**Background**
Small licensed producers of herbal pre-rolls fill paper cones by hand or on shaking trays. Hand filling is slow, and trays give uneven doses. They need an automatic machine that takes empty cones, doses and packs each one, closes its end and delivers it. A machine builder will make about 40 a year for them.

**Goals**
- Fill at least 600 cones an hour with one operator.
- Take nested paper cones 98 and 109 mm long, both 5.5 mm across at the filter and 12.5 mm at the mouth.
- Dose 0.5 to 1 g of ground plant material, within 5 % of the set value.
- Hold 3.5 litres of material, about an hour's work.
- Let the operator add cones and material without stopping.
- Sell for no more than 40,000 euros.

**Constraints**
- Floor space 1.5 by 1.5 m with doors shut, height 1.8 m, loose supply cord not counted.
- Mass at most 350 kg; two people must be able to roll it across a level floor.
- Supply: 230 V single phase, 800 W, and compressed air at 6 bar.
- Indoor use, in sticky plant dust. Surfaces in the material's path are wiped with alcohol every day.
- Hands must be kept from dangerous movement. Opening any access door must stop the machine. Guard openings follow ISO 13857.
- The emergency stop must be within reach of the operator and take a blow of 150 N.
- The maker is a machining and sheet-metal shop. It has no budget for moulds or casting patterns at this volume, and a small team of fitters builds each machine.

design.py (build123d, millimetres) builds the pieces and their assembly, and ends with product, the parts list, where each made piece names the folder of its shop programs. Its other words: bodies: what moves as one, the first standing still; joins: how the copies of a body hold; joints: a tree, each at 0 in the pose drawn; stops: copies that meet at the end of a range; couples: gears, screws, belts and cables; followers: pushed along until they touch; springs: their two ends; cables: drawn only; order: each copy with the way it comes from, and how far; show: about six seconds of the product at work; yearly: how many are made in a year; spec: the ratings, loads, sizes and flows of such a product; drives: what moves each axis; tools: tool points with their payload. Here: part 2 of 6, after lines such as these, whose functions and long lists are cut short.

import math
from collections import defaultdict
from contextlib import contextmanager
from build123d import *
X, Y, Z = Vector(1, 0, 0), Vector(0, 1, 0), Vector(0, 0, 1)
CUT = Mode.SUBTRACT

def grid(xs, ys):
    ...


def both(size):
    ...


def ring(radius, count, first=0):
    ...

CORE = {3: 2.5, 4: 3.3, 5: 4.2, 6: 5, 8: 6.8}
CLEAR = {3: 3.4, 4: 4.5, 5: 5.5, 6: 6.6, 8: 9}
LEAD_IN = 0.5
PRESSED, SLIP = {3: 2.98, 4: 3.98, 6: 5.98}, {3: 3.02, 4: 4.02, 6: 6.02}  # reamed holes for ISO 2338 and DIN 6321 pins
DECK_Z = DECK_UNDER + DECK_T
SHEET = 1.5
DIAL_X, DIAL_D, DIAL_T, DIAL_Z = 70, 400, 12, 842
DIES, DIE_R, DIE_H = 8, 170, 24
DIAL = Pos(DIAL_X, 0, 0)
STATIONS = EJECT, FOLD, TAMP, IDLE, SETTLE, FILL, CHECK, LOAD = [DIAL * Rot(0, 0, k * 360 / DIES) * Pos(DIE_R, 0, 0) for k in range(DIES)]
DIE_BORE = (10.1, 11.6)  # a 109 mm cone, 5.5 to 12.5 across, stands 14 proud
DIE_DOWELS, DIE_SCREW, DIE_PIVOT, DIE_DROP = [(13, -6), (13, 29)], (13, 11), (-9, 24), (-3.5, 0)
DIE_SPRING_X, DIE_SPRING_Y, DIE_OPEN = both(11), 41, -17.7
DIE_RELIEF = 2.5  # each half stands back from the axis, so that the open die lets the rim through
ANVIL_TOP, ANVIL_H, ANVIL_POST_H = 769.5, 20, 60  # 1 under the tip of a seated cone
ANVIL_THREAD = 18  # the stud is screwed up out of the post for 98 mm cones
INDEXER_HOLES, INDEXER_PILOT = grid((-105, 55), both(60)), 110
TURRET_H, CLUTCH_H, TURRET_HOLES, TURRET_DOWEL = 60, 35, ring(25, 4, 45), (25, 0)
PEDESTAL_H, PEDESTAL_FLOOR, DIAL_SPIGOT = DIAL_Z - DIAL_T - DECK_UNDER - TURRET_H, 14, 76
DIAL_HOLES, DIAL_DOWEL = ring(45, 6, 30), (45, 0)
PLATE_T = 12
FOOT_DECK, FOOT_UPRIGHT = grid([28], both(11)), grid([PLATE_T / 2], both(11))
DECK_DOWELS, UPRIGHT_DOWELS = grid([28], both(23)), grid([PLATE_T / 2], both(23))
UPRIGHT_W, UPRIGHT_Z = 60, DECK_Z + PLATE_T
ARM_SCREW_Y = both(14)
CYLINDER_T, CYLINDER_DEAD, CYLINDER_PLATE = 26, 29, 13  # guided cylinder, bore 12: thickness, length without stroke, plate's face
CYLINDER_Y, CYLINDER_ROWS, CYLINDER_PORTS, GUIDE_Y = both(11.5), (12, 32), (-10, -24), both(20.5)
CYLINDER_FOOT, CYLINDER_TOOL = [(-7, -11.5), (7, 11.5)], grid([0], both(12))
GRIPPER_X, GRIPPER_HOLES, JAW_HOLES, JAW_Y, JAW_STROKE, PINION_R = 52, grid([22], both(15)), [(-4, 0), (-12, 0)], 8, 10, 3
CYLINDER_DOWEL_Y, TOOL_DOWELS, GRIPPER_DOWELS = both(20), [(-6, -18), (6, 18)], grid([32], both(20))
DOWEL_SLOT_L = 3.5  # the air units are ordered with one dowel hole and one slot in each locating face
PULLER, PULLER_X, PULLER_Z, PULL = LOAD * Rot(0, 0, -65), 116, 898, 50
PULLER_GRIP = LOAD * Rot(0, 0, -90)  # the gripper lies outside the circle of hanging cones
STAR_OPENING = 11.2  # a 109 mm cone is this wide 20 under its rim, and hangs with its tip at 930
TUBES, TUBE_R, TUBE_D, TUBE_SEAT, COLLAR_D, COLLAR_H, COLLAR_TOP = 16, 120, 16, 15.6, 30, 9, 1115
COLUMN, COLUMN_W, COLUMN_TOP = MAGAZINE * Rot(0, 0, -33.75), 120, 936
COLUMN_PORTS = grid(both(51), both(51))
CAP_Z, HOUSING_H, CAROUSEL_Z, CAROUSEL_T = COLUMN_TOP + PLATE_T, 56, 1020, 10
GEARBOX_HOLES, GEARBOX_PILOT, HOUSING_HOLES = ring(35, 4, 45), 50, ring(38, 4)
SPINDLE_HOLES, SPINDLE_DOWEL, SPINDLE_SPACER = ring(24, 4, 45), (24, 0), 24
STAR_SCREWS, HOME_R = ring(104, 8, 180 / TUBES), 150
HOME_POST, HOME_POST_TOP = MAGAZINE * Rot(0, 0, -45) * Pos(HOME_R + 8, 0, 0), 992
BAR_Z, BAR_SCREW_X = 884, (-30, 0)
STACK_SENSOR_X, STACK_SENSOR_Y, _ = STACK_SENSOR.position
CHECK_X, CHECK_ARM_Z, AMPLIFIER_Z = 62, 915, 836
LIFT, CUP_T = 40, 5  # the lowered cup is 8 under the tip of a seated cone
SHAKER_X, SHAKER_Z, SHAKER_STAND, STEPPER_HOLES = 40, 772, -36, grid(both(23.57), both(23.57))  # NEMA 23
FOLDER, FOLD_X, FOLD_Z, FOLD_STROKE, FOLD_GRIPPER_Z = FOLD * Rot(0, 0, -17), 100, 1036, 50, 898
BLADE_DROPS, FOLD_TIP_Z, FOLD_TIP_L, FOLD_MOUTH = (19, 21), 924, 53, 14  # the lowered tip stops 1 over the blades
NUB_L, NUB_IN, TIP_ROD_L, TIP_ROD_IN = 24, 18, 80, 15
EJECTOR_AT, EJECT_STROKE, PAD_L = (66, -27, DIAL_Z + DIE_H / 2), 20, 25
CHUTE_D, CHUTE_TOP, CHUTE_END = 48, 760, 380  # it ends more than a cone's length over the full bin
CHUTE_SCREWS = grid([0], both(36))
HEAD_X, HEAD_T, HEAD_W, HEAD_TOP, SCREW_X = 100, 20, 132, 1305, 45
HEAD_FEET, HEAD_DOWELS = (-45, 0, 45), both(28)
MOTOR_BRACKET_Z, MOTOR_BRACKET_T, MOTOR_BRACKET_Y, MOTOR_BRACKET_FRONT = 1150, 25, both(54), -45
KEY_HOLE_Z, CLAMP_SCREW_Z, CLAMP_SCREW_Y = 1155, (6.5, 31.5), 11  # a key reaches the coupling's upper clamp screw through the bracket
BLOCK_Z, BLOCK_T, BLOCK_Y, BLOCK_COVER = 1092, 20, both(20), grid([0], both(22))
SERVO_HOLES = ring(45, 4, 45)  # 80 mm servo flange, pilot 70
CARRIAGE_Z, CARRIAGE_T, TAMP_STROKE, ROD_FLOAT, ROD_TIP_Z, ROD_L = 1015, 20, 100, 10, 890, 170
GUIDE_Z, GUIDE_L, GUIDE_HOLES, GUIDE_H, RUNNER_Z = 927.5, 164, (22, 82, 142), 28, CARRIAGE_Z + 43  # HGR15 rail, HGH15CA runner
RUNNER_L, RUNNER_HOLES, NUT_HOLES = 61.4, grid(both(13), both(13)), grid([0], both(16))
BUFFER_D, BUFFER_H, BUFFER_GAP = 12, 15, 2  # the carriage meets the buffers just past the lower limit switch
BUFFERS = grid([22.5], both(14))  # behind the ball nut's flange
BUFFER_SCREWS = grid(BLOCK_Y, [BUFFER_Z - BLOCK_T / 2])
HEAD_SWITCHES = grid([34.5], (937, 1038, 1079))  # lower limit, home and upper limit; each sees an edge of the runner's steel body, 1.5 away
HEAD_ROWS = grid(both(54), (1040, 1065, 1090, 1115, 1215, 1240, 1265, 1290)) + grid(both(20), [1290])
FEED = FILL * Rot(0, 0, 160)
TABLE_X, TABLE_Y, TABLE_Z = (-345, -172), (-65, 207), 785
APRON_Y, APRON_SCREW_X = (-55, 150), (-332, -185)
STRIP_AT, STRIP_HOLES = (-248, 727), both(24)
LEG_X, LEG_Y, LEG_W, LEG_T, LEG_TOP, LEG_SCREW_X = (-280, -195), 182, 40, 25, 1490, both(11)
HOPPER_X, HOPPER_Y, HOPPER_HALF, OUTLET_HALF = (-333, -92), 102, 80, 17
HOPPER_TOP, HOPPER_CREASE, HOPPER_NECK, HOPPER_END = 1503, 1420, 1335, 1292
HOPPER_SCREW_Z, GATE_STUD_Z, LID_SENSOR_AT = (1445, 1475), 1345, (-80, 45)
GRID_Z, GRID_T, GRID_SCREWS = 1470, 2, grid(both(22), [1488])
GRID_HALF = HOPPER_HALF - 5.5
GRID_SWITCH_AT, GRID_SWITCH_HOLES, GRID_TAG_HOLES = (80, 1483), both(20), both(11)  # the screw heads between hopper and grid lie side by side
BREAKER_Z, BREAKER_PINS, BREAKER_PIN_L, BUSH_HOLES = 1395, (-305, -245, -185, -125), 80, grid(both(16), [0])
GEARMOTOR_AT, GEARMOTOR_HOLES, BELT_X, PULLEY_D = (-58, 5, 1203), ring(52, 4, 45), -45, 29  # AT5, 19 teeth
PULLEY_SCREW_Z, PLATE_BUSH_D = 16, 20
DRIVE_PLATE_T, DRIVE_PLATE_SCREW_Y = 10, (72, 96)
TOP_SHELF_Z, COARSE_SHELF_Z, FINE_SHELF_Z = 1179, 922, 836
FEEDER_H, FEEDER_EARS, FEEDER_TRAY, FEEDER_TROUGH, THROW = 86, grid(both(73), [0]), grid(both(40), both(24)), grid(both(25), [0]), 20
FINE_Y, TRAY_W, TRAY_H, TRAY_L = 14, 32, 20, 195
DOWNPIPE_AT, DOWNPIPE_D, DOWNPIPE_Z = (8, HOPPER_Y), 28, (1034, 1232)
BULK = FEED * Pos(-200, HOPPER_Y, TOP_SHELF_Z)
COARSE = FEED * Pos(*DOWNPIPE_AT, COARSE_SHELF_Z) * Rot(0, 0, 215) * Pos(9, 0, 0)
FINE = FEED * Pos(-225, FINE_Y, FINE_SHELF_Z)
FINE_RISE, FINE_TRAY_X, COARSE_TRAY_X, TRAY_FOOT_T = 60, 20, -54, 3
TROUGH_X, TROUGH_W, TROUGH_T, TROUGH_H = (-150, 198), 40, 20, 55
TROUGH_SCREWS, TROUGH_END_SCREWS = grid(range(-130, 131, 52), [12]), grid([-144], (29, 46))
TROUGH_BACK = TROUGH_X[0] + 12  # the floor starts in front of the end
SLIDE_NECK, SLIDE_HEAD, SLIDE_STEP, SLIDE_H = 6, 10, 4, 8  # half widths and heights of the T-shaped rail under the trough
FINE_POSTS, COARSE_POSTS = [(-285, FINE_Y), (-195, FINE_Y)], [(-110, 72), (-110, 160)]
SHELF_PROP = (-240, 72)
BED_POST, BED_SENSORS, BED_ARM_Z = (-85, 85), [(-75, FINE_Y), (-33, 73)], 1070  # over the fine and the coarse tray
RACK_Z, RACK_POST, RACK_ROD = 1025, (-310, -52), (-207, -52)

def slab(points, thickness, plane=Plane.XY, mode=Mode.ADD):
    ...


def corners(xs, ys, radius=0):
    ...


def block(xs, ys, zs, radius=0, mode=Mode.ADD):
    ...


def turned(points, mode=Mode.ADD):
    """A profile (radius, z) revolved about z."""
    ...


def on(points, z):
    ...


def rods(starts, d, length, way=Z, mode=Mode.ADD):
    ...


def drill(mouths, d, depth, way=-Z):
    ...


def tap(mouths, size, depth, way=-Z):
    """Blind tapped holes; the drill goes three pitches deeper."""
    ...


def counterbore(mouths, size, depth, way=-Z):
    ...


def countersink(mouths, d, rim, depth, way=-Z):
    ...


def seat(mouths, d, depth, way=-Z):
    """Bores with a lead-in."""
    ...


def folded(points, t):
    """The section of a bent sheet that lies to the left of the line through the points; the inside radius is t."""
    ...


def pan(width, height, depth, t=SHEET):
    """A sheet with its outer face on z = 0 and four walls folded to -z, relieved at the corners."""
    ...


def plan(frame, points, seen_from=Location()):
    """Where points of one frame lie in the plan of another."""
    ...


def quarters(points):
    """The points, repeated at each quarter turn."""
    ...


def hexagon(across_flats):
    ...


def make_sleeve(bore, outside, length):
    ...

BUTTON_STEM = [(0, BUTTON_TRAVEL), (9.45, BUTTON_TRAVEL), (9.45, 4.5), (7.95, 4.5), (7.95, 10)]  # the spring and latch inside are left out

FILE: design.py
def make_mushroom():
    with BuildPart() as part:
        turned([*BUTTON_STEM, (10, 10), (10, 16), (20, 16), (20, 26, 6), (0, 27)])
    return part.part


def make_button_cap():
    with BuildPart() as part:
        turned([*BUTTON_STEM, (12, 10), (12, 13, 1.5), (0, 13)])
    return part.part


def make_conduit_fitting():
    with BuildPart() as part:
        turned([(9.2, -10), (11, -10), (11, 0), (13.5, 0), (13.5, 5), (12, 6), (12, 16), (9.2, 16)])
    return part.part


def make_conduit_elbow():
    with BuildPart() as part:
        block(both(10), (-10, 42), (0, 5), 4)
        block((-18, 22), (-14, 12), (5, 33), 9)
        block((-16, 20), (-12, 10), (7, 31), 7, CUT)  # the leads' way
        drill([(22, -5, 19)], 14, 10, -X)
        drill([(-6, -14, 19)], 14, 10, Y)
        drill([(0, 32, 5)], CLEAR[5], 5)
    return part.part


# ---------------------------------------------------------------- dial

CAM_AT, WORM_AT = (-70, -70), (125, -110)  # the indexer's cam shaft (x, z) and its worm (y, z)


def make_indexer_housing():
    x, z = CAM_AT
    with BuildPart() as part:
        block((-112, 62), both(68), (-140, 0), 8)
        for flange in ((-140, -122), (-22, 0)):
            block((-120, 70), both(75), flange, 6)
        turned([(0, 0), (INDEXER_PILOT / 2 - 0.02, 0), (INDEXER_PILOT / 2 - 0.02, 11), (INDEXER_PILOT / 2 - 1, 12), (0, 12)])
        rods([(x, -76, z)], 72, 161, Y)
        block((x - 9, x + 9), (-104, -68), (z - 51, z - 39))  # dwell switch
        drill([(0, 0, 12)], 90.2, 50)
        drill([(x, -76, z)], 20.2, 161, Y)
        block((-106, 40), both(42), (-112, -32), 8, CUT)  # oil room
        drill(on(INDEXER_HOLES, 0), 8, 18)
    return part.part


def make_indexer_turret():
    with BuildPart() as part:
        turned([(0, -111.9), (15, -111.9), (15, -85), (35, -85), (35, -55), (25, -55), (25, -38), (45, -38), (45, TURRET_H), (14.99, TURRET_H), (14.99, TURRET_H + 7), (14, TURRET_H + 8), (0, TURRET_H + 8)])
        rods([(0, 0, TURRET_H)], 104, CLUTCH_H, -Z)  # overload clutch, which re-engages in one position only
        drill(on(TURRET_HOLES, TURRET_H), 6, 14)
        drill([(*TURRET_DOWEL, TURRET_H)], 6.02, 9)
    return part.part


def make_indexer_cam_shaft():
    x, z = CAM_AT
    with BuildPart() as part:
        rods([(x, -105, z)], 20, 270, Y)
        rods([(x, -30, z)], 68, 60, Y)  # cam
        rods([(x, WORM_AT[0] - 10, z)], 67, 20, Y)  # worm wheel
        rods([(x, -101, z)], 40, 12, Y)
        block((x - 12, x + 12), (-97, -93), (z - 37, z))  # dwell flag
    return part.part


def make_worm_reducer():
    (x, z), (y, low) = CAM_AT, WORM_AT
    with BuildPart() as part:
        block((x - 50, x + 50), (y - 40, y + 40), (low - 32, z + 50), 8)
        rods([(x - 50, y, low)], 90, 18, -X)
        drill([(x, y - 40, z)], 20.2, 80, Y)
        drill([(x, y - 10.1, z)], 72, 20.2, Y)
        drill([(x - 68, y, low)], 11.2, 100, X)
    return part.part


def make_dial_motor():
    x, (y, z) = CAM_AT[0] - 68, WORM_AT
    with BuildPart() as part:
        rods([(x, y, z)], 90, 14, -X)
        rods([(x - 14, y, z)], 118, 176, -X)
        drill([(x - 14, y + u, z + v) for u, v in ring(59, 18)], 11, 120, -X)  # cooling ribs
        rods([(x - 190, y, z)], 112, 50, -X)  # spring-applied brake
        block((x - 105, x - 30), (y - 36, y + 36), (z - 92, z - 45), 5)
        drill([(x, y, z)], 11.2, 180, -X)
        drill([(x - 40, y, z)], 58, 80, -X)
    return part.part


def make_dial_rotor():
    x, (y, z) = CAM_AT[0] - 68, WORM_AT
    with BuildPart() as part:
        rods([(x + 99.9, y, z)], 11, 279.8, -X)
        rods([(x - 41, y, z)], 57, 78, -X)
    return part.part


def make_pedestal():
    top, spigot = PEDESTAL_H, DIAL_SPIGOT / 2 - 0.02
    with BuildPart() as part:
        turned([(15.5, 0), (51.5, 0), (52, 0.5), (52, top - 0.5), (51.5, top), (spigot, top), (spigot, top + 3), (spigot - 0.5, top + 3.5),
                (34, top + 3.5), (34, PEDESTAL_FLOOR), (15, PEDESTAL_FLOOR), (15, 0.5)])
        drill(on(TURRET_HOLES, 0), CLEAR[6], PEDESTAL_FLOOR, Z)
        drill([(*TURRET_DOWEL, 0)], PRESSED[4], PEDESTAL_FLOOR, Z)  # for the shank of a DIN 6321 pin
        tap(on(DIAL_HOLES, top), 6, 16)
        drill([(*DIAL_DOWEL, top)], 5.98, 10)
    return part.part


def die_spots(points):
    return [spot for station in STATIONS for spot in plan(station, points, DIAL)]


def make_dial():
    with BuildPart() as part:
        rods([(0, 0, 0)], DIAL_D, DIAL_T)
        seat([(0, 0, 0)], DIAL_SPIGOT, 4, Z)
        for d, spots in ((CLEAR[6], DIAL_HOLES), (6.02, [DIAL_DOWEL]), (5.98, die_spots(DIE_DOWELS)), (5, die_spots([DIE_SCREW, DIE_PIVOT])), (20, die_spots([DIE_DROP]))):
            drill(on(spots, 0), d, DIAL_T, Z)
    return part.part


DIE_SEAT = [(DIE_BORE[0] / 2, 0), (DIE_BORE[1] / 2, DIE_H - 2), (DIE_BORE[1] / 2 + 1.5, DIE_H)]


def make_die_block():
    with BuildPart() as part:
        slab([(DIE_RELIEF, -14), (22, -14, 3), (22, 48, 8), (DIE_RELIEF, 48)], DIE_H)
        turned([(0, 0), *DIE_SEAT, (0, DIE_H)], CUT)
        drill(on(DIE_DOWELS, DIE_H), 6.02, DIE_H)
        counterbore([(*DIE_SCREW, DIE_H)], 5, DIE_H)
        drill([(DIE_SPRING_X[1], DIE_SPRING_Y, DIE_H / 2)], 9, 9, -X)
    return part.part


def make_die_jaw():
    """The swinging half of a die: the nose reaches out to the ejector, the tail bears on the spring."""
    with BuildPart() as part:
        slab([(-18, -31, 6), (24, -31, 6.4), (24, -18, 6.4), (DIE_RELIEF, -18, 3.5), (DIE_RELIEF, -11), (-DIE_RELIEF, -8, 3.5),
              (-DIE_RELIEF, 12, 6), (0, 18, 6), (0, 26, 4), (-6, 33, 4), (-6, 48, 2), (-18, 48, 2)], DIE_H - 0.2, Plane.XY.offset(0.2))
        turned([(0, 0), *DIE_SEAT, (0, DIE_H)], CUT)
        drill([(*DIE_PIVOT, DIE_H)], 6.05, DIE_H)
        drill([(*DIE_PIVOT, DIE_H)], 11, 4.05)
        drill([(DIE_SPRING_X[0], DIE_SPRING_Y, DIE_H / 2)], 9, 6, X)
    return part.part


def make_die_spring():  # the coils are drawn as their envelope
    return make_sleeve(6.4, 8, DIE_SPRING_X[1] - DIE_SPRING_X[0])


# ---------------------------------------------------------------- air units

def dowel_seats(mouths, depth, way=-Z):
    """A hole places the unit on the first pin; a slot that points at the hole clocks it on the second."""
    first, second = map(Vector, mouths)
    drill([first], SLIP[3], depth, way)
    with BuildSketch(Plane(second, x_dir=second - first, z_dir=way)) as slot:
        SlotOverall(DOWEL_SLOT_L, SLIP[3])
    extrude(slot.sketch, depth, dir=way, mode=CUT)


def cylinder_holes(stroke):
    """The fixing holes through a guided cylinder, as (y, z)."""
    return grid(CYLINDER_Y, [row - CYLINDER_DEAD - stroke for row in CYLINDER_ROWS])


def cylinder_dowels(stroke):
    """The dowel hole and slot in its back, as (y, z)."""
    return grid(CYLINDER_DOWEL_Y, [sum(CYLINDER_ROWS) / 2 - CYLINDER_DEAD - stroke])


def make_cylinder(stroke, ports=1):
    length = CYLINDER_DEAD + stroke
    with BuildPart() as part:
        block(both(CYLINDER_T / 2), both(29), (-length, 0), 2)
        rods([(0, 29 * ports, z) for z in CYLINDER_PORTS], 9, 10, Y * ports)
        drill(on(grid([0], GUIDE_Y), 0), 8.06, length)
        drill([(0, 0, 0)], 6.06, 8)
        drill([(0, 0, -8)], 12.06, stroke + 8)
        drill([(CYLINDER_T / 2, y, z) for y, z in cylinder_holes(stroke)], CLEAR[4], CYLINDER_T, -X)
        dowel_seats([(-CYLINDER_T / 2, y, z) for y, z in cylinder_dowels(stroke)], 6, X)
        drill(on(CYLINDER_FOOT, -length), 5, 9, Z)
    return part.part


def make_piston(stroke, adjusters=False):
    """Tool plate, guide rods and piston of a guided cylinder, drawn in."""
    length, under = CYLINDER_DEAD + stroke, CYLINDER_PLATE - 10
    with BuildPart() as part:
        block(both(11), both(28), (under, CYLINDER_PLATE), 2)
        rods(on(grid([0], GUIDE_Y), under), 8, length + (stroke + 3) * adjusters, -Z)
        rods([(0, 0, under)], 6, under + stroke + 8, -Z)
        rods([(0, 0, -stroke - 8)], 12, 8, -Z)
        if adjusters:
            rods(on(grid([0], GUIDE_Y), -length - stroke), 16, 62, -Z)
            rods(on(grid([0], GUIDE_Y), -length - stroke - 62), 6, 24, -Z)
        drill(on(CYLINDER_TOOL, CYLINDER_PLATE), 4, 10)
        dowel_seats(on(TOOL_DOWELS, CYLINDER_PLATE), 6)
        drill([(0, 0, CYLINDER_PLATE)], 5, 8)
    return part.part


def make_gripper():
    with BuildPart() as part:
        block((0, 45), both(28), both(12), 2)
        block((0, 4), both(JAW_Y + JAW_STROKE + 4), both(4.03), mode=CUT)
        for side in both(1):
            block((4, 10), sorted((side * (JAW_Y - 4), side * (JAW_Y + JAW_STROKE + 4))), both(7.03), mode=CUT)
        block((9, 14), both(JAW_Y + JAW_STROKE + 4), both(7.03), mode=CUT)
        drill([(14, 0, 0)], 3.05, 5, X)
        rods([(22, -28, 0), (36, -28, 0)], 9, 8, -Y)
        drill(on(GRIPPER_HOLES, 12), 4, 24)
        dowel_seats(on(GRIPPER_DOWELS, 12), 24)
    return part.part


def make_gripper_jaw():
    with BuildPart() as part:
        block((-16, -0.03), both(4), both(6))
        block((-1, 5), both(4), both(4))
        block((4.03, 9.97), both(4), both(7))
        block((9, 13), both(4), (PINION_R, 7))
        block((10.1, 13.9), (-JAW_Y - JAW_STROKE - 4, 4), (PINION_R, 7))  # rack
        drill(on(JAW_HOLES, 6), 3, 12)
    return part.part


def make_gripper_pinion():
    with BuildPart() as part:
        rods([(9.05, 0, 0)], 3, 9.9, X)
        rods([(10.1, 0, 0)], 2 * PINION_R - 0.1, 3.8, X)
    return part.part


# ---------------------------------------------------------------- station stands

def make_stand_foot():
    with BuildPart() as part:
        block((-4, 40), both(UPRIGHT_W / 2), (0, PLATE_T), 3)
        counterbore(on(FOOT_UPRIGHT, 0), 5, PLATE_T, Z)
        drill(on(FOOT_DECK, 0), CLEAR[6], PLATE_T, Z)
        seat(on(DECK_DOWELS, 0), SLIP[6], PLATE_T, Z)
        drill(on(UPRIGHT_DOWELS, 0), PRESSED[6], PLATE_T, Z)
    return part.part


def upright_foot_holes():
    tap([(x, UPRIGHT_Z, z) for z, x in FOOT_UPRIGHT], 5, 13, Y)
    seat([(x, UPRIGHT_Z, z) for z, x in UPRIGHT_DOWELS], SLIP[6], 10, Y)


def upright(top, shoulder=0):
    """A plate on a stand foot; y is the height above the floor, z = 0 the face toward the work."""
    w = UPRIGHT_W / 2
    slab([(-w, UPRIGHT_Z), (w, UPRIGHT_Z), (w, top), *([(shoulder - w, top), (-w, top - 2 * shoulder)] if shoulder else [(-w, top)])], PLATE_T)
    upright_foot_holes()


def make_puller_upright():
    with BuildPart() as part:
        upright(PULLER_Z - 35)
        drill([(x, PULLER_Z + z, PLATE_T) for x, z in cylinder_holes(PULL)], 4, PLATE_T)
        drill([(x, PULLER_Z + z, PLATE_T) for x, z in cylinder_dowels(PULL)], PRESSED[3], PLATE_T)
    return part.part


def make_gripper_bracket():
    """The origin is the cone's axis, and x runs along the gripper."""
    piston, gripper = PULLER_GRIP.inverse() * PULLER * Pos(PULLER_X, 0), Pos(GRIPPER_X, 0)
    with BuildPart() as part:
        slab([(*p, 4) for p in plan(gripper, [(14, 25), (14, -25), (40, -25)]) + plan(piston, [(11, -24), (11, 24), (-11, 24)])], 8)
        drill(on(plan(gripper, GRIPPER_HOLES) + plan(piston, CYLINDER_TOOL), 8), CLEAR[4], 8)
        drill(on(plan(gripper, GRIPPER_DOWELS) + plan(piston, TOOL_DOWELS), 8), PRESSED[3], 8)
    return part.part


FINGER_HOLES, PAD_T, PAD_H = [(GRIPPER_X + x, JAW_Y) for x, _ in JAW_HOLES], 6, 6


def make_puller_finger():
    """The origin is the cone's axis when the jaws are shut on its filter."""
    with BuildPart() as part:
        slab([(-8, PAD_T), (12, PAD_T, 6), (20, 3, 6), (GRIPPER_X - 0.5, 3), (GRIPPER_X - 0.5, 13), (-8, 13, 4)], PAD_H, Plane.XY.offset(-PAD_H / 2))
        drill(on(FINGER_HOLES, PAD_H / 2), CLEAR[3], PAD_H)
    return part.part


def make_finger_pad():
    with BuildPart() as part:
        block(both(8), (0.5, PAD_T), both(PAD_H / 2))
        drill([(0, 0, PAD_H / 2)], 5, PAD_H)  # the filter is 5.5 to 6.3 across here
    return part.part


def make_check_upright():
    with BuildPart() as part:
        w, low = UPRIGHT_W / 2, AMPLIFIER_Z - 16
        slab([(-w, UPRIGHT_Z), (w, UPRIGHT_Z), (w, low), (19, low, 6), (19, CHECK_ARM_Z), (9, CHECK_ARM_Z), (9, low + 34, 6), (-9, low + 34, 6),
              (-9, CHECK_ARM_Z), (-19, CHECK_ARM_Z), (-19, low, 6), (-w, low)], PLATE_T)
        upright_foot_holes()
        tap([(x, CHECK_ARM_Z, PLATE_T / 2) for x in ARM_SCREW_Y], 4, 10, -Y)
        drill([(0, AMPLIFIER_Z, PLATE_T)], 4, PLATE_T)
    return part.part


def make_check_arm():
    with BuildPart() as part:
        slab([(-14, -14, 8), (CHECK_X - 8, -32, 6), (CHECK_X + 14, -32, 3), (CHECK_X + 14, 32, 3), (CHECK_X - 8, 32, 6), (-14, 14, 8)], 8)
        drill(on(grid([CHECK_X + PLATE_T / 2], ARM_SCREW_Y), 8), CLEAR[4], 8)
        drill([(0, 0, 8)], 12, 8)
    return part.part


def make_barrel_sensor(length, side_optic=False):
    with BuildPart() as part:
        turned([(0, 0), (5.5, 0), (6, 0.5), (6, length - 6), (4, length - 5), (4, length), (0, length)])
        if side_optic:
            block((-6, -4.5), both(6), (2, 12), mode=CUT)
    return part.part


def make_sensor_amplifier():
    with BuildPart() as part:
        block(both(9), both(14), (0, 12), 2)
        drill([(0, 0, 12)], CLEAR[4], 12)
    return part.part


def make_proximity_switch(face, way):
    """The sensing face is marked by a shallow round."""
    with BuildPart() as part:
        block((-16, 6), both(6), (0, 8), 1.5)
        block((-16, -5), both(6), (8, 24), 1.5)
        drill([(0, 0, 8)], CLEAR[4], 8)
        drill([face], 8, 0.2, way)
    return part.part


def make_cone_cup():
    """Its countersink centres the cone's tip."""
    with BuildPart() as part:
        block(both(11), both(20), (0, CUP_T), 3)
        countersink([(0, 0, CUP_T)], 4, 13, CUP_T)
        countersink(on(CYLINDER_TOOL, CUP_T), CLEAR[4], 8.96, CUP_T)
    return part.part


SHAKER_PLATE_SCREWS, SHAKER_DOWELS = (grid(xs, [SHAKER_STAND - PLATE_T / 2]) for xs in (ARM_SCREW_Y, both(24)))


def make_settle_upright():
    with BuildPart() as part:
        upright(SHAKER_Z)
        tap([(x, SHAKER_Z, PLATE_T / 2) for x in ARM_SCREW_Y], 4, 10, -Y)
        seat([(x, SHAKER_Z, PLATE_T / 2) for x, _ in SHAKER_DOWELS], SLIP[3], 7, -Y)
    return part.part


def make_shaker_plate():
    with BuildPart() as part:
        block(both(UPRIGHT_W / 2), (SHAKER_STAND - PLATE_T, 30), (0, 8), 3)
        seat([(0, 0, 0)], 38.15, 8, Z)  # NEMA 23 pilot
        for d, spots in ((4, STEPPER_HOLES), (CLEAR[4], SHAKER_PLATE_SCREWS), (PRESSED[3], SHAKER_DOWELS)):
            drill(on(spots, 8), d, 8)
    return part.part


def motor_case(width, zs, corner):
    h = width / 2
    slab(quarters([(h, h - corner), (h - corner, h)]), zs[1] - zs[0], Plane.XY.offset(zs[0]))


def make_shaker_motor():
    with BuildPart() as part:
        motor_case(57, (-76, 0), 3)
        rods([(0, 0, 0)], 38.1, 1.6)
        drill([(0, 0, 1.6)], 8.1, 72)
        drill([(0, 0, -14)], 34.4, 48)
        drill(on(STEPPER_HOLES, 0), 5, 5)
        drill(on(STEPPER_HOLES, -5), 13, 71)
    return part.part


def make_shaker_rotor():
    with BuildPart() as part:
        rods([(0, 0, -70)], 8, 98)
        rods([(0, 0, -61.9)], 34, 47.8)
        block((3.5, 5), both(4), (10, 28), mode=CUT)
    return part.part


def make_shaker_wheel():
    """Its six round corners rap the cone's filter end by 1 mm, so that the fill settles; it parks on a flat while the dial turns."""
    with BuildPart() as part:
        slab([(x, y, 12) for x, y in ring(39.5, 6, 30)], 12)
        drill([(0, 0, 12)], 8.02, 12)
        drill([(0, 0, 6)], 4, 16, X)
        drill([(16, 0, 6)], 5, 20, X)
    return part.part


def make_anvil_post():
    with BuildPart() as part:
        rods([(0, 0, 0)], 20, ANVIL_POST_H)
        tap([(0, 0, 0)], 6, 15, Z)
        tap([(0, 0, ANVIL_POST_H)], 6, ANVIL_THREAD)
    return part.part


def make_anvil():
    """Takes the push of the tamp rod or the fold tip, which would wedge the sprung die open; its stud sets the height."""
    with BuildPart() as part:
        turned([(0, 0), (23.5, 0), (24, 0.5), (24, ANVIL_H - 8), (6, ANVIL_H), (0, ANVIL_H)])  # a slim cone, which hangs lower, rides up the ramp
        tap([(0, 0, 0)], 6, 12, Z)
    return part.part


FOLD_SHELF_Z = FOLD_GRIPPER_Z + 12


def make_fold_upright():
    with BuildPart() as part:
        upright(FOLD_Z + CYLINDER_DEAD + FOLD_STROKE)
        drill([(x, FOLD_Z - z, PLATE_T) for x, z in cylinder_holes(FOLD_STROKE)], 4, PLATE_T)
        drill([(x, FOLD_Z - z, PLATE_T) for x, z in cylinder_dowels(FOLD_STROKE)], PRESSED[3], PLATE_T)
        drill(on(grid(ARM_SCREW_Y, [FOLD_SHELF_Z + PLATE_T / 2]), PLATE_T), CLEAR[5], PLATE_T)
    return part.part


FOLD_GRIP = FOLD * Rot(0, 0, -90)  # the gripper lies along the dial's rim, so its fingers close radially


def make_fold_shelf():
    face, gripper = FOLD_X + CYLINDER_T / 2, FOLDER.inverse() * FOLD_GRIP * Pos(GRIPPER_X, 0)
    with BuildPart() as part:
        pad = [(*p, 8) for p in plan(gripper, [(8, 26), (8, -26), (40, -26), (40, 40)])]
        slab([*pad, (face - 16, -24, 10), (face, -24), (face, 24), (face - 26, 24, 10)], PLATE_T)
        drill(on(plan(gripper, GRIPPER_HOLES), PLATE_T), CLEAR[4], PLATE_T)
        drill(on(plan(gripper, GRIPPER_DOWELS), PLATE_T), PRESSED[3], PLATE_T)
        tap([(face, y, PLATE_T / 2) for y in ARM_SCREW_Y], 5, 15, -X)
    return part.part


def make_fold_finger(side, drop):
    """A cranked blade; the two vee notches slide over each other, gather the paper under its rim and hold it for the fold tip."""
    with BuildPart() as part:
        slab(folded([(GRIPPER_X - 0.5, 0), (26, 0), (26, -drop), (-12, -drop)], SHEET), 40, Plane.XZ.offset(-20))
        shape = [(-12, -2), (-7, -2), (0, 3, 1.5), (7, -2), (12, -2), (16, 3), (GRIPPER_X, 3), (GRIPPER_X, 13), (-12, 13)]
        slab([(x, side * y, *r) for x, y, *r in shape], 30, Plane.XY.offset(-25), Mode.INTERSECT)
        drill([(x, side * y, 0) for x, y in FINGER_HOLES], CLEAR[3], SHEET)
    return part.part


def make_fold_arm():
    with BuildPart() as part:
        slab([(-12, -12, 6), (FOLD_X + 11, -25, 4), (FOLD_X + 11, 25, 4), (-12, 12, 6)], PLATE_T)
        drill(on(plan(Pos(FOLD_X, 0), CYLINDER_TOOL), PLATE_T), CLEAR[4], PLATE_T)
        drill(on(plan(Pos(FOLD_X, 0), [(-x, y) for x, y in TOOL_DOWELS]), PLATE_T), PRESSED[3], PLATE_T)
        seat([(0, 0, PLATE_T)], 10, PLATE_T)
    return part.part


def make_fold_spring():  # the coils are drawn as their envelope
    return make_sleeve(10.7, 12.5, ROD_BUSH_L - PLATE_T + ROD_FLOAT)


def make_fold_tip():
    """Its hollow cone, wider than the paper's mouth, turns the rim inward; the nub tucks it through the gathered waist."""
    with BuildPart() as part:
        rods([(0, 0, 0)], 15, FOLD_TIP_L)
        countersink([(0, 0, 0)], PRESSED[3], FOLD_MOUTH, NUB_IN, Z)
        seat([(0, 0, FOLD_TIP_L)], PRESSED[6], TIP_ROD_IN)
    return part.part


def make_eject_upright():
    with BuildPart() as part:
        upright(EJECTOR_AT[2] + 24)
        drill(on(grid(both((CYLINDER_ROWS[1] - CYLINDER_ROWS[0]) / 2), [EJECTOR_AT[2] + y for y in CYLINDER_Y]), PLATE_T), 4, PLATE_T)
    return part.part


def make_eject_pad():
    with BuildPart() as part:
        turned([(0, 0), (6.5, 0), (7, 0.5), (7, PAD_L - 0.5), (6.5, PAD_L), (0, PAD_L)])
        tap([(0, 0, 0)], 5, 10, Z)
    return part.part


def make_chute():
    return make_sleeve(CHUTE_D - 3, CHUTE_D, CHUTE_TOP - CHUTE_END)


def make_chute_flange():
    with BuildPart() as part:
        block(both(32), both(45), (0, 3), 20)
        drill([(0, 0, 3)], CHUTE_D + 0.2, 3)
        drill(on(CHUTE_SCREWS, 3), CLEAR[5], 3)
    return part.part


# ---------------------------------------------------------------- magazine

def make_column():
    h, height = COLUMN_W / 2, COLUMN_TOP - DECK_Z
    with BuildPart() as part:
        block(both(h), both(h), (DECK_Z, COLUMN_TOP), 2)
        slab(quarters([(h - 6, h - 26, 3), (h - 26, h - 6, 3)]), height, Plane.XY.offset(DECK_Z), CUT)
        drill(on(COLUMN_PORTS, COLUMN_TOP), CORE[8], height)
        drill(on(COLUMN_PORTS, COLUMN_TOP), 8, 18)
        drill(on(COLUMN_PORTS, DECK_Z), 8, 18, Z)
        drill([(x, -h, BAR_Z) for x in BAR_SCREW_X], 4, 8, Y)
    return part.part

def make_column_cap():
    with BuildPart() as part:
        block(both(COLUMN_W / 2 + 2), both(COLUMN_W / 2 + 2), (0, PLATE_T), 6)
        seat([(0, 0, PLATE_T)], GEARBOX_PILOT, PLATE_T)
        drill(on(COLUMN_PORTS, PLATE_T), CLEAR[8], PLATE_T)
        counterbore(on(GEARBOX_HOLES, PLATE_T), 5, PLATE_T)
        drill(on(HOUSING_HOLES, PLATE_T), 6, PLATE_T)
    return part.part


def make_magazine_gearbox():
    with BuildPart() as part:
        motor_case(62, (-62, 0), 4)
        rods([(0, 0, 0)], GEARBOX_PILOT - 0.03, 4)
        drill([(0, 0, 4)], 14.1, 24)
        drill([(0, 0, -20)], 44.2, 30)
        drill([(0, 0, -50)], 8.1, 12)
        drill(on(GEARBOX_HOLES, 0), 5, 12)
    return part.part


def make_magazine_motor():
    with BuildPart() as part:
        motor_case(57, (-118, -62), 3)
        drill([(0, 0, -62)], 8.1, 52)
        drill([(0, 0, -74)], 34.4, 32)
    return part.part


def make_magazine_rotor():
    with BuildPart() as part:
        rods([(0, 0, -113)], 8, 62.5)
        rods([(0, 0, -105.9)], 34, 31.8)
    return part.part


def make_planet_carrier():
    with BuildPart() as part:
        rods([(0, 0, -49.9)], 44, 29.8)
        rods([(0, 0, -21)], 14, 59)
        block((4, 9), both(2.48), (16, 36))  # key DIN 6885 5 x 5
    return part.part


def make_spindle_housing():
    top, pilot, floor = HOUSING_H, GEARBOX_PILOT / 2 - 0.02, HOUSING_H - 24 - SPINDLE_SPACER
    with BuildPart() as part:
        turned([(20.5, -4), (pilot - 0.5, -4), (pilot, -3.5), (pilot, 0), (45, 0), (45, top - 0.5), (44.5, top), (24, top), (23.5, top - 0.5), (23.5, floor), (20.5, floor)])  # 6005 seats
        drill(on(HOUSING_HOLES, top), CLEAR[6], top)
    return part.part


def make_spindle_cover():
    with BuildPart() as part:
        turned(corners((20.5, 45), (0, 3)))
        drill(on(HOUSING_HOLES, 3), CLEAR[6], 3)
    return part.part


def make_outer_spacer():
    return make_sleeve(41, 46.8, SPINDLE_SPACER)


def make_inner_spacer():
    return make_sleeve(25.2, 31, SPINDLE_SPACER)


SPINDLE_SHOULDER = CAP_Z + HOUSING_H - CAROUSEL_Z
SPINDLE_END, KEYWAY_L = SPINDLE_SHOULDER - 26 - SPINDLE_SPACER, 26


def make_spindle():
    end = SPINDLE_END
    with BuildPart() as part:
        turned([(7.5, end), (12, end), (12.505, end + 1), (12.505, SPINDLE_SHOULDER), (15.5, SPINDLE_SHOULDER), (15.5, -10), (31, -10), (31, 0), (14.98, 0), (14.98, 5.5),
                (14.5, 6), (9.5, 6), (9.5, end + KEYWAY_L), (7.01, end + KEYWAY_L), (7.01, end + 0.5)])
        block((0, 9.3), both(2.5), (end, end + KEYWAY_L), mode=CUT)  # keyway DIN 6885 for a 14 shaft
        drill(on(SPINDLE_HOLES, 0), 5, 10)
        drill([(*SPINDLE_DOWEL, 0)], 5.98, 10)
    return part.part


def make_carousel():
    with BuildPart() as part:
        rods([(0, 0, 0)], 2 * TUBE_R + 32, CAROUSEL_T)
        drill(on(ring(TUBE_R + 22, TUBES, 180 / TUBES), CAROUSEL_T), 30, CAROUSEL_T)  # lobes
        drill(on(ring(65, 6), CAROUSEL_T), 44, CAROUSEL_T)
        seat(on(ring(TUBE_R, TUBES), CAROUSEL_T), TUBE_SEAT - 0.04, CAROUSEL_T)
        seat([(0, 0, CAROUSEL_T)], 30, CAROUSEL_T)
        for d, spots in ((CLEAR[5], SPINDLE_HOLES), (6.02, [SPINDLE_DOWEL]), (4, STAR_SCREWS)):
            drill(on(spots, CAROUSEL_T), d, CAROUSEL_T)
    return part.part


TUBE_L = COLLAR_TOP - CAROUSEL_Z - 3
TUBE_SEATS = [(0, CAROUSEL_T), (TUBE_L + 3 - COLLAR_H, TUBE_L)]


def make_stack_tube():
    with BuildPart() as part:
        turned(corners((TUBE_D / 2 - 1, TUBE_D / 2), (0, TUBE_L)))
        for span in TUBE_SEATS:
            turned(corners((TUBE_SEAT / 2, TUBE_D / 2), span), CUT)
    return part.part


def make_tube_collar():
    r, bore = COLLAR_D / 2, TUBE_SEAT / 2 - 0.02
    with BuildPart() as part:
        turned([(bore + 0.4, 0), (r - 1, 0), (r, 1), (r, COLLAR_H - 1), (r - 1, COLLAR_H), (9.5, COLLAR_H), (7, COLLAR_H - 2.5), (7, COLLAR_H - 3), (bore, COLLAR_H - 3), (bore, 0.4)])
    return part.part


def make_star_ring():
    """The petals hold the lowest cone just under its rim. As that rim is pulled through they close on the band of the next cone that
    shows above it, so each cone in turn hangs with its tip at 920 to 930 (nested 10 to 26 apart) and its filter between the fingers."""
    star = [point for pair in zip(ring(8.2, 6), ring(STAR_OPENING / 2, 6, 30)) for point in pair]
    with BuildPart() as part:
        turned(corners((96, TUBE_R + 14), (0, 1)))
        with BuildSketch():
            with PolarLocations(TUBE_R, TUBES):
                Polygon(*star, align=None)
        extrude(amount=1, mode=CUT)
        drill(on(STAR_SCREWS, 1), CLEAR[4], 1)
    return part.part


def make_clamp_ring():
    with BuildPart() as part:
        turned(corners((96, TUBE_R + 14), (0, SHEET)))
        slab(plan(Rot(0, 0, -45), corners((TUBE_R + 10, HOME_R + 2), both(6))), SHEET)  # home flag
        drill(on(ring(TUBE_R, TUBES), SHEET), 17, SHEET)
        drill(on(STAR_SCREWS, SHEET), CLEAR[4], SHEET)
    return part.part


def pillar(d, height, foot, head):
    """A length of round bar, tapped at both ends."""
    rods([(0, 0, 0)], d, height)
    tap([(0, 0, 0)], foot, 2.5 * foot, Z)
    tap([(0, 0, height)], head, 2.5 * head)


def make_home_post():
    with BuildPart() as part:
        pillar(14, HOME_POST_TOP - DECK_Z, 6, 4)
    return part.part


def make_sensor_bar():
    with BuildPart() as part:
        slab([(-48, -20, 2), (80, -20, 7), (96, -30, 7), (128, -30, 2), (128, -6, 2), (100, 0, 7), (-48, 0, 2)], 12, Plane.XY.offset(-6))
        drill([(x, -20, 0) for x in BAR_SCREW_X], CLEAR[4], 20, Y)
        drill([(STACK_SENSOR_X, STACK_SENSOR_Y, 6)], 12, 12)
    return part.part


# ---------------------------------------------------------------- tamping head

HEAD_REACH = HEAD_X - SCREW_X


def make_head_plate():
    """y is the height above the floor, z = 0 the face toward the dial."""
    with BuildPart() as part:
        block(both(HEAD_W / 2), (DECK_Z, HEAD_TOP), (-HEAD_T, 0))
        tap([(x, DECK_Z, -HEAD_T / 2) for x in HEAD_FEET], 8, 18, Y)
        seat([(x, DECK_Z, -HEAD_T / 2) for x in HEAD_DOWELS], SLIP[6], 10, Y)
        drill(on(HEAD_ROWS + grid(MOTOR_BRACKET_Y, [MOTOR_BRACKET_Z + MOTOR_BRACKET_T / 2]) + grid(BLOCK_Y, [BLOCK_Z + BLOCK_T / 2]), 0), CLEAR[6], HEAD_T)
        tap([(0, GUIDE_Z + y, 0) for y in GUIDE_HOLES], 4, 12)
        tap(on(HEAD_SWITCHES, 0), 4, 10)
        drill(on(BUFFER_SCREWS, 0), CLEAR[6], HEAD_T)
    return part.part


def make_motor_bracket():
    t = MOTOR_BRACKET_T
    with BuildPart() as part:
        block((MOTOR_BRACKET_FRONT, HEAD_REACH), both(63), (0, t), 2)
        seat([(0, 0, t)], 70, t)
        drill(on(SERVO_HOLES, t), 5, t)
        tap([(HEAD_REACH, y, t / 2) for y in MOTOR_BRACKET_Y], 6, 14, -X)
        tap([(MOTOR_BRACKET_FRONT, y, t / 2) for y in MOTOR_BRACKET_Y], 6, 14, X)
        drill([(MOTOR_BRACKET_FRONT, 0, KEY_HOLE_Z - MOTOR_BRACKET_Z)], 7, 20, X)
    return part.part


def make_servo_motor():
    with BuildPart() as part:
        motor_case(80, (0, 8), 4)
        motor_case(80, (8, 72), 15)
        motor_case(76, (72, 92), 14)  # brake and encoder
        block(both(12), (-48, -38), (44, 62), 2)
        block(both(10), (-46, -36), (72, 86), 2)
        rods([(0, 0, 0)], 69.97, 3, -Z)
        drill(on(SERVO_HOLES, 92), 10, 84)
        drill(on(SERVO_HOLES, 8), CLEAR[5], 8)
        drill([(0, 0, -3)], 14.1, 85, Z)
        drill([(0, 0, 16)], 42.6, 36, Z)
    return part.part


def make_servo_rotor():
    with BuildPart() as part:
        rods([(0, 0, -30)], 14, 111)
        rods([(0, 0, 16.1)], 42, 35.8)
    return part.part


def make_coupling():
    with BuildPart() as part:
        turned([(3, 0), (17, 0), (17, 13), (14, 13), (14, 17), (17, 17), (17, 21), (14, 21), (14, 25), (17, 25), (17, 38), (7, 38), (7, 20), (3, 20)])
        for z in CLAMP_SCREW_Z:
            drill([(-17, CLAMP_SCREW_Y, z)], 6, 10, X)
            slab([(CLAMP_SCREW_Y + u, z + v) for u, v in hexagon(2.5)], 2, Plane.YZ.offset(-7), CUT)
    return part.part


def make_bearing_block():
    with BuildPart() as part:
        block((-20, HEAD_REACH), both(30), (0, BLOCK_T), 3)
        seat([(0, 0, BLOCK_T)], 22, 14)  # two 708 bearings
        drill([(0, 0, BLOCK_T)], 18, BLOCK_T)
        tap(on(BLOCK_COVER, BLOCK_T), 4, 10)
        tap([(HEAD_REACH, y, BLOCK_T / 2) for y in BLOCK_Y], 6, 14, -X)
    return part.part


def make_bearing_cover():
    with BuildPart() as part:
        block(both(16), both(29), (0, 3), 6)
        drill([(0, 0, 3)], 18, 3)
        drill(on(BLOCK_COVER, 3), CLEAR[4], 3)
    return part.part


def make_ball_screw():
    """z = 0 is the shoulder under the bearings."""
    with BuildPart() as part:
        turned([(0, -200), (5.5, -200), (6, -199.5), (6, 0), (4, 0), (4, 21), (3, 21), (3, 40), (0, 40)])
    return part.part


def make_ball_nut():
    with BuildPart() as part:
        rods([(0, 0, 0)], 41, 10, -Z)
        block(both(15), both(21), (-10, 0), mode=Mode.INTERSECT)
        rods([(0, 0, 0)], 23.97, 25)
        drill([(0, 0, 25)], 12.06, 35)
        drill(on(NUT_HOLES, 0), CLEAR[4], 10)
    return part.part


def make_guide_rail():
    with BuildPart() as part:
        block(both(7.5), (0, GUIDE_L), (0, 15))
        drill([(x, 0, 10) for x in both(7.5)], 4, GUIDE_L, Y)
        drill(on(grid([0], GUIDE_HOLES), 15), CLEAR[4], 15)
        drill(on(grid([0], GUIDE_HOLES), 15), 7.5, 5.3)
    return part.part


def make_guide_runner():
    length = RUNNER_L
    with BuildPart() as part:
        block(both(17), both(length / 2), (4.3, GUIDE_H))
        block(both(7.55), both(length / 2), (4.3, 15.05), mode=CUT)
        rods([(x, -length / 2, 10) for x in both(7.5)], 3.9, length, Y)
        drill(on(RUNNER_HOLES, GUIDE_H), 4, 5)
    return part.part


def make_buffer():
    with BuildPart() as part:
        turned([(0, -8), (2.5, -8), (2.5, 0), (BUFFER_D / 2, 0), (BUFFER_D / 2, BUFFER_H, 2), (0, BUFFER_H)])
    return part.part


def make_buffer_block():
    """The origin is the ball screw's lower end. The front edge lies under the nut's flange, and keeps the nut on the screw."""
    with BuildPart() as part:
        block((9, HEAD_REACH), both(30), (-BLOCK_T, 0), 3)
        tap(on(BUFFERS, 0), 5, 11)
        tap([(HEAD_REACH, y, -BLOCK_T / 2) for y in BLOCK_Y], 6, 14, -X)
    return part.part


CARRIAGE_BACK = HEAD_X - GUIDE_H


def make_carriage():
    back, rise = CARRIAGE_BACK, RUNNER_Z - CARRIAGE_Z
    with BuildPart() as part:
        slab([(-12, 0), (back, 0), (back, rise + 20), (back - 10, rise + 20), (back - 10, CARRIAGE_T, 6.5), (-12, CARRIAGE_T)], 42, Plane.XZ.offset(-21))
        seat([(0, 0, 0)], 10, CARRIAGE_T, Z)
        seat([(SCREW_X, 0, 0)], 24, CARRIAGE_T + 1, Z)
        tap(on(plan(Pos(SCREW_X, 0), NUT_HOLES), 0), 4, 12, Z)
        drill([(back, y, rise + z) for y, z in RUNNER_HOLES], CLEAR[4], 10, -X)
    return part.part


ROD_BUSH_L, WASHER_T = 36, 1.6
ROD_SPRING_L = ROD_BUSH_L - CARRIAGE_T + ROD_FLOAT


def make_rod_bush():
    with BuildPart() as part:
        turned([(3.025, -ROD_BUSH_L), (4.6, -ROD_BUSH_L), (5.015, 1 - ROD_BUSH_L), (5.015, 0), (7, 0), (7, 2), (3.025, 2)])
    return part.part


def make_tamp_rod():
    with BuildPart() as part:
        rods([(0, 0, 0)], 6, ROD_L)
    return part.part


def make_tamp_spring():  # the coils are drawn as their envelope
    return make_sleeve(11.1, 13.5, ROD_SPRING_L)


# ---------------------------------------------------------------- feed unit

def leg_feet():
    return [(x + dx, LEG_Y + LEG_T / 2) for x, dx in grid(LEG_X, LEG_SCREW_X)]


def make_feed_apron():
    top = TABLE_Z - PLATE_T
    with BuildPart() as part:
        block(TABLE_X, (DECK_Z, top), both(PLATE_T / 2))
        tap([(x, DECK_Z, 0) for x in APRON_SCREW_X], 6, 14, Y)
        tap([(x, top, 0) for x in APRON_SCREW_X], 6, 14, -Y)
        drill([(STRIP_AT[0], STRIP_AT[1] + y, PLATE_T / 2) for y in STRIP_HOLES], 4, PLATE_T)
    return part.part


def make_feeder_terminals():
    with BuildPart() as part:
        block(both(11), both(30), (0, 4), 2)
        for y in (-15, -5, 5, 15):
            block(both(32), (y - 4, y + 4), (4, 14), 2)
            block(both(14), (y - 4, y + 4), (14, 20), 2)
        drill(on(grid([0], STRIP_HOLES), 4), CLEAR[4], 4)
    return part.part


def make_feed_table():
    with BuildPart() as part:
        block(TABLE_X, TABLE_Y, (-PLATE_T, 0), 3)
        counterbore(on(grid(APRON_SCREW_X, APRON_Y), 0), 6, PLATE_T)
        drill(on([*leg_feet(), *FINE_POSTS, SHELF_PROP], 0), CLEAR[6], PLATE_T)
        countersink(on([RACK_POST, RACK_ROD], -PLATE_T), CLEAR[6], 13.44, PLATE_T, Z)
    return part.part


def make_hopper_leg():
    with BuildPart() as part:
        block(both(LEG_W / 2), (0, LEG_T), (TABLE_Z, LEG_TOP))
        tap([(x, LEG_T / 2, TABLE_Z) for x in LEG_SCREW_X], 6, 16, Z)
        drill([(x, 0, TOP_SHELF_Z - PLATE_T / 2) for x in LEG_SCREW_X], CLEAR[6], LEG_T, Y)
        tap([(0, 0, z) for z in HOPPER_SCREW_Z], 5, 13, Y)
    return part.part


def make_shelf_prop():
    with BuildPart() as part:
        pillar(20, TOP_SHELF_Z - PLATE_T - TABLE_Z, 6, 6)
    return part.part


def make_top_shelf():
    x, y = DOWNPIPE_AT
    with BuildPart() as part:
        slab([(-300, 60, 4), (-40, 60, 10), (x + 24, y - 20, 14), (x + 24, y + 20, 14), (-160, LEG_Y, 10), (-300, LEG_Y)], PLATE_T, Plane.XY.offset(-PLATE_T))
        drill(on(plan(BULK, FEEDER_EARS, FEED), 0), 6, PLATE_T)
        drill([(x, y, 0)], DOWNPIPE_D + 0.3, PLATE_T)
        drill([(x + 24, y, -PLATE_T / 2)], 5, 12, -X)
        drill(on(grid([GEARMOTOR_AT[0] + DRIVE_PLATE_T / 2], DRIVE_PLATE_SCREW_Y), 0), CLEAR[5], PLATE_T)
        counterbore([(*SHELF_PROP, 0)], 6, PLATE_T)
        tap([(x, LEG_Y, -PLATE_T / 2) for x, _ in leg_feet()], 6, 18, -Y)
    return part.part


def make_fine_post():
    return make_sleeve(CLEAR[6], 30, FINE_SHELF_Z - PLATE_T - TABLE_Z)


def make_fine_shelf():
    with BuildPart() as part:
        block((-316, -140), (FINE_Y - 36, FINE_Y + 36), (-PLATE_T, 0), 3)
        drill(on(plan(FINE, FEEDER_EARS, FEED) + FINE_POSTS, 0), 6, PLATE_T)
    return part.part


def make_coarse_post():
    with BuildPart() as part:
        pillar(30, COARSE_SHELF_Z - PLATE_T - DECK_Z, 8, 8)
    return part.part


def make_coarse_shelf():
    with BuildPart() as part:
        slab([(-128, 54, 8), (-42, 32, 8), (80, 116, 8), (52, 160, 8), (-128, 178, 8)], PLATE_T, Plane.XY.offset(-PLATE_T))
        drill(on(plan(COARSE, FEEDER_EARS, FEED), 0), 6, PLATE_T)
        drill([(*BED_POST, 0)], CLEAR[6], PLATE_T)
        drill(on(COARSE_POSTS, 0), CLEAR[8], PLATE_T)
    return part.part


def make_bed_post():
    with BuildPart() as part:
        pillar(20, BED_ARM_Z - COARSE_SHELF_Z, 6, 6)
    return part.part


def make_bed_arm():
    with BuildPart() as part:
        slab([(-98, 100, 8), (-88, 1, 8), (-64, 1, 8), (-18, 66, 8), (-22, 86, 8)], 8)
        drill([(*BED_POST, 8)], CLEAR[6], 8)
        drill(on(BED_SENSORS, 8), 12, 8)
    return part.part


LEAF_LEAN = math.tan(math.radians(THROW))
LEAF_X = (-40, 58)  # where the two leaf packs stand on the counterweight


def make_feeder_base():
    """Base plate, rubber mounts, counterweight and coil."""
    with BuildPart() as part:
        block(both(65), both(30), (0, 6), 3)
        block(both(82), both(12), (0, 6), 5)
        rods(on(grid(both(48), both(18)), 6), 16, 10)
        block(both(65), both(28), (16, 36), 2)
        block((-22, 26), both(22), (36, 68), 5)
        drill(on(FEEDER_EARS, 6), CLEAR[6], 6)
    return part.part


def make_feeder_leaf():
    """A pack of glass-fibre leaf springs."""
    lean = (FEEDER_H - 39) * LEAF_LEAN
    with BuildPart() as part:
        slab([(-2, 36), (2, 36), (2 - lean, FEEDER_H - 3), (-2 - lean, FEEDER_H - 3)], 38, Plane.XZ.offset(-19))
    return part.part


def make_feeder_top():
    with BuildPart() as part:
        block(both(65), both(30), (FEEDER_H - 12, FEEDER_H), 2)
        for x in LEAF_X:
            lean = (FEEDER_H - 38.7) * LEAF_LEAN
            slab([(x - 2.43, 36), (x + 2.43, 36), (x + 2.43 - lean, FEEDER_H - 2.7), (x - 2.43 - lean, FEEDER_H - 2.7)], 38.1, Plane.XZ.offset(-19.05), CUT)
        drill(on(FEEDER_TRAY, FEEDER_H), 4, 12)
        drill(on(FEEDER_TROUGH, FEEDER_H), 5, 12)
    return part.part


def make_tray():
    w = TRAY_W / 2
    with BuildPart() as part:
        slab(folded([(-w, TRAY_H), (-w, 0), (w, 0), (w, TRAY_H)], 1), TRAY_L, Plane.YZ)
    return part.part


def make_tray_end():
    with BuildPart() as part:
        block(both(TRAY_W / 2), (0, TRAY_H), (-1, 0), 2)
    return part.part


def make_tray_foot():
    with BuildPart() as part:
        block(both(50), both(31), (0, TRAY_FOOT_T), 5)
        drill(on(FEEDER_TRAY, TRAY_FOOT_T), CLEAR[4], TRAY_FOOT_T)
    return part.part


def make_tray_web():
    with BuildPart() as part:
        slab([(-45, 0), (45, 0), (150, FINE_RISE - 8), (150, FINE_RISE), (25, FINE_RISE), (-45, 8)], 3, Plane.XY.offset(-1.5))
    return part.part


def make_trough_rail():
    """The trough slides on from behind; a thumb screw through its end draws it up to the rail."""
    with BuildPart() as part:
        block((TROUGH_BACK, 65), both(SLIDE_NECK), (0, SLIDE_STEP))
        block((TROUGH_BACK, 65), both(SLIDE_HEAD), (SLIDE_STEP, SLIDE_H))
        countersink(on(FEEDER_TROUGH, SLIDE_H), CLEAR[5], 11.2, SLIDE_H)
        tap([(TROUGH_BACK, 0, SLIDE_STEP)], 4, 10, X)
    return part.part


def make_trough_floor():
    with BuildPart() as part:
        block((TROUGH_BACK, TROUGH_X[1]), both(TROUGH_W / 2), (0, TROUGH_T))
        block(TROUGH_X, both(SLIDE_NECK + 0.2), (0, SLIDE_STEP), mode=CUT)
        block(TROUGH_X, both(SLIDE_HEAD + 0.2), (SLIDE_STEP - 0.1, SLIDE_H + 0.2), mode=CUT)
        for side in both(1):
            tap([(x, side * TROUGH_W / 2, z) for x, z in TROUGH_SCREWS], 4, 11, Y * -side)
    return part.part


def make_trough_end():
    with BuildPart() as part:
        block((TROUGH_X[0], TROUGH_BACK), both(TROUGH_W / 2), (0, TROUGH_H))
        drill([(TROUGH_X[0], 0, SLIDE_STEP)], CLEAR[4], TROUGH_BACK - TROUGH_X[0], X)
        for side in both(1):
            tap([(x, side * TROUGH_W / 2, z) for x, z in TROUGH_END_SCREWS], 4, 11, Y * -side)
    return part.part


def make_trough_side():
    back, front = TROUGH_X
    with BuildPart() as part:
        slab([(back, 5, 2), (front, 5, 2), (front, 34, 2), (140, 34), (120, TROUGH_H, 2), (back, TROUGH_H, 2)], SHEET)
        drill(on(TROUGH_SCREWS + TROUGH_END_SCREWS, SHEET), CLEAR[4], SHEET)
    return part.part


def make_downpipe():
    return make_sleeve(DOWNPIPE_D - 3, DOWNPIPE_D, DOWNPIPE_Z[1] - DOWNPIPE_Z[0])


def make_downpipe_mouth():
    r = DOWNPIPE_D / 2
    with BuildPart() as part:
        turned([(r - 1.5, 0), (r, 0), (r, 4), (26, 22), (26, 30), (24.5, 30), (24.5, 23), (r - 1.5, 5)])
    return part.part


HOPPER_LINE = [(OUTLET_HALF, HOPPER_END), (OUTLET_HALF, HOPPER_NECK), (HOPPER_HALF, HOPPER_CREASE), (HOPPER_HALF, HOPPER_TOP)]
HOPPER_MID, HOPPER_L = sum(HOPPER_X) / 2, HOPPER_X[1] - HOPPER_X[0]


def make_hopper_wall(screwed):
    with BuildPart() as part:
        slab(folded(HOPPER_LINE, SHEET), HOPPER_L - 2 * SHEET, Plane.YZ.offset(SHEET - HOPPER_L / 2))
        if screwed:
            drill([(GRID_SWITCH_AT[0] + x, HOPPER_HALF, GRID_SWITCH_AT[1]) for x in GRID_SWITCH_HOLES], CLEAR[4], SHEET, -Y)
            with BuildSketch(Plane.XZ.offset(-HOPPER_HALF)):  # the slots let the breaker shaft line up with its bush in the drive plate
                with Locations(*grid([x - HOPPER_MID for x in LEG_X], HOPPER_SCREW_Z)):
                    SlotCenterToCenter(6, CLEAR[5], rotation=90)
            extrude(amount=SHEET, mode=CUT)
    return part.part


def make_hopper_end(outlet):
    with BuildPart() as part:
        slab(HOPPER_LINE + [(-x, y) for x, y in HOPPER_LINE[::-1]], SHEET)
        drill([(0, BREAKER_Z, SHEET)], 18.2, SHEET)
        drill(on(plan(Pos(0, BREAKER_Z), BUSH_HOLES) + GRID_SCREWS, SHEET), CLEAR[4], SHEET)
        if outlet:
            block(both(OUTLET_HALF - 3), (HOPPER_END, HOPPER_END + 22), (0, SHEET), mode=CUT)
            drill([(0, GATE_STUD_Z, SHEET)], 5.4, SHEET)
    return part.part


def make_slide_gate():
    """Sets the depth of the bed in the trough."""
    with BuildPart() as part:
        block(both(OUTLET_HALF), (-45, 20), (0, SHEET), 2)
        block(both(2.25), both(12), (0, SHEET), 2, CUT)
    return part.part


def make_thumb_screw(length):
    with BuildPart() as part:
        turned([(0, -length), (2, -length), (2, 0), (8, 0), (8, 3.5), (0, 3.5)])
    return part.part


GRID_L = HOPPER_L - 2 * SHEET - 0.4


def make_hopper_grid():
    """A fixed guard: its slots are 8 wide and 35 above the breaker's pins, where ISO 13857 asks for 20."""
    with BuildPart() as part:
        pan(GRID_L, 2 * GRID_HALF, 26, GRID_T)
        with GridLocations(11.5, 45, 19, 3):
            Box(8, 40, 2 * GRID_T, mode=CUT)
        drill([(-GRID_L / 2, y, GRID_Z - z) for y, z in GRID_SCREWS], 5.4, GRID_L, X)
        drill([(GRID_SWITCH_AT[0] + x, -GRID_HALF, GRID_Z - GRID_SWITCH_AT[1]) for x in GRID_TAG_HOLES], CLEAR[4], GRID_T, Y)
    return part.part


def make_grid_switch():
    """Its foot is the sensing face, and reads the tag through the stainless walls of hopper and grid."""
    with BuildPart() as part:
        block(both(25), both(8), (0, 13), 2)
        drill(on(grid(GRID_SWITCH_HOLES, [0]), 0), 4, 6, Z)
    return part.part


def make_grid_tag():
    with BuildPart() as part:
        block(both(20), both(7), (0, 6), 2)
        drill(on(grid(GRID_TAG_HOLES, [0]), 0), 4, 5, Z)
    return part.part


def make_hopper_lid():
    """It lies on the rim, and its turned-down edges centre it."""
    with BuildPart() as part:
        pan(HOPPER_L + 4.2, 2 * HOPPER_HALF + 4.2, 8, 1)
        drill([(*LID_SENSOR_AT, 0)], 12.3, 1)
    return part.part


def make_breaker_bush():
    with BuildPart() as part:
        turned([(6.05, -SHEET), (9, -SHEET), (9, 0), (22, 0), (22, 6), (10, 6), (10, 14), (6.55, 14), (6.05, 13.5)])
        drill(on(BUSH_HOLES, 6), CLEAR[4], 6)
    return part.part


def make_plate_bush():
    """Takes the belt's pull in the drive plate, next to the pulley, which keeps it in."""
    r = PLATE_BUSH_D / 2 - 0.03
    with BuildPart() as part:
        turned([(6.55, 0), (r - LEAD_IN, 0), (r, LEAD_IN), (r, DRIVE_PLATE_T), (13, DRIVE_PLATE_T), (13, DRIVE_PLATE_T + 2.8), (6.05, DRIVE_PLATE_T + 2.8), (6.05, LEAD_IN)])
    return part.part


BREAKER_X, SHAFT_D, PULLEY_SEAT = (HOPPER_X[0] - 28, BELT_X + 19), 12, (-6, 0, BELT_X + PULLEY_SCREW_Z)
PIN_PLACES = [Plane(Pos(0, 0, x) * Rot(0, 0, 60)) for x in BREAKER_PINS]  # each pin slides in along y, and a set screw holds it from x


def make_breaker_shaft():
    with BuildPart() as part:
        rods([(0, 0, BREAKER_X[0])], SHAFT_D, BREAKER_X[1] - BREAKER_X[0])
        for pin in PIN_PLACES:
            drill([pin.origin + pin.y_dir * (SHAFT_D / 2)], SLIP[4], SHAFT_D, -pin.y_dir)
            drill([pin.origin + pin.x_dir * (SHAFT_D / 2)], 3, SHAFT_D, -pin.x_dir)
        drill([PULLEY_SEAT], CORE[5], 3, X)  # seat for the pulley's set screw
    return part.part
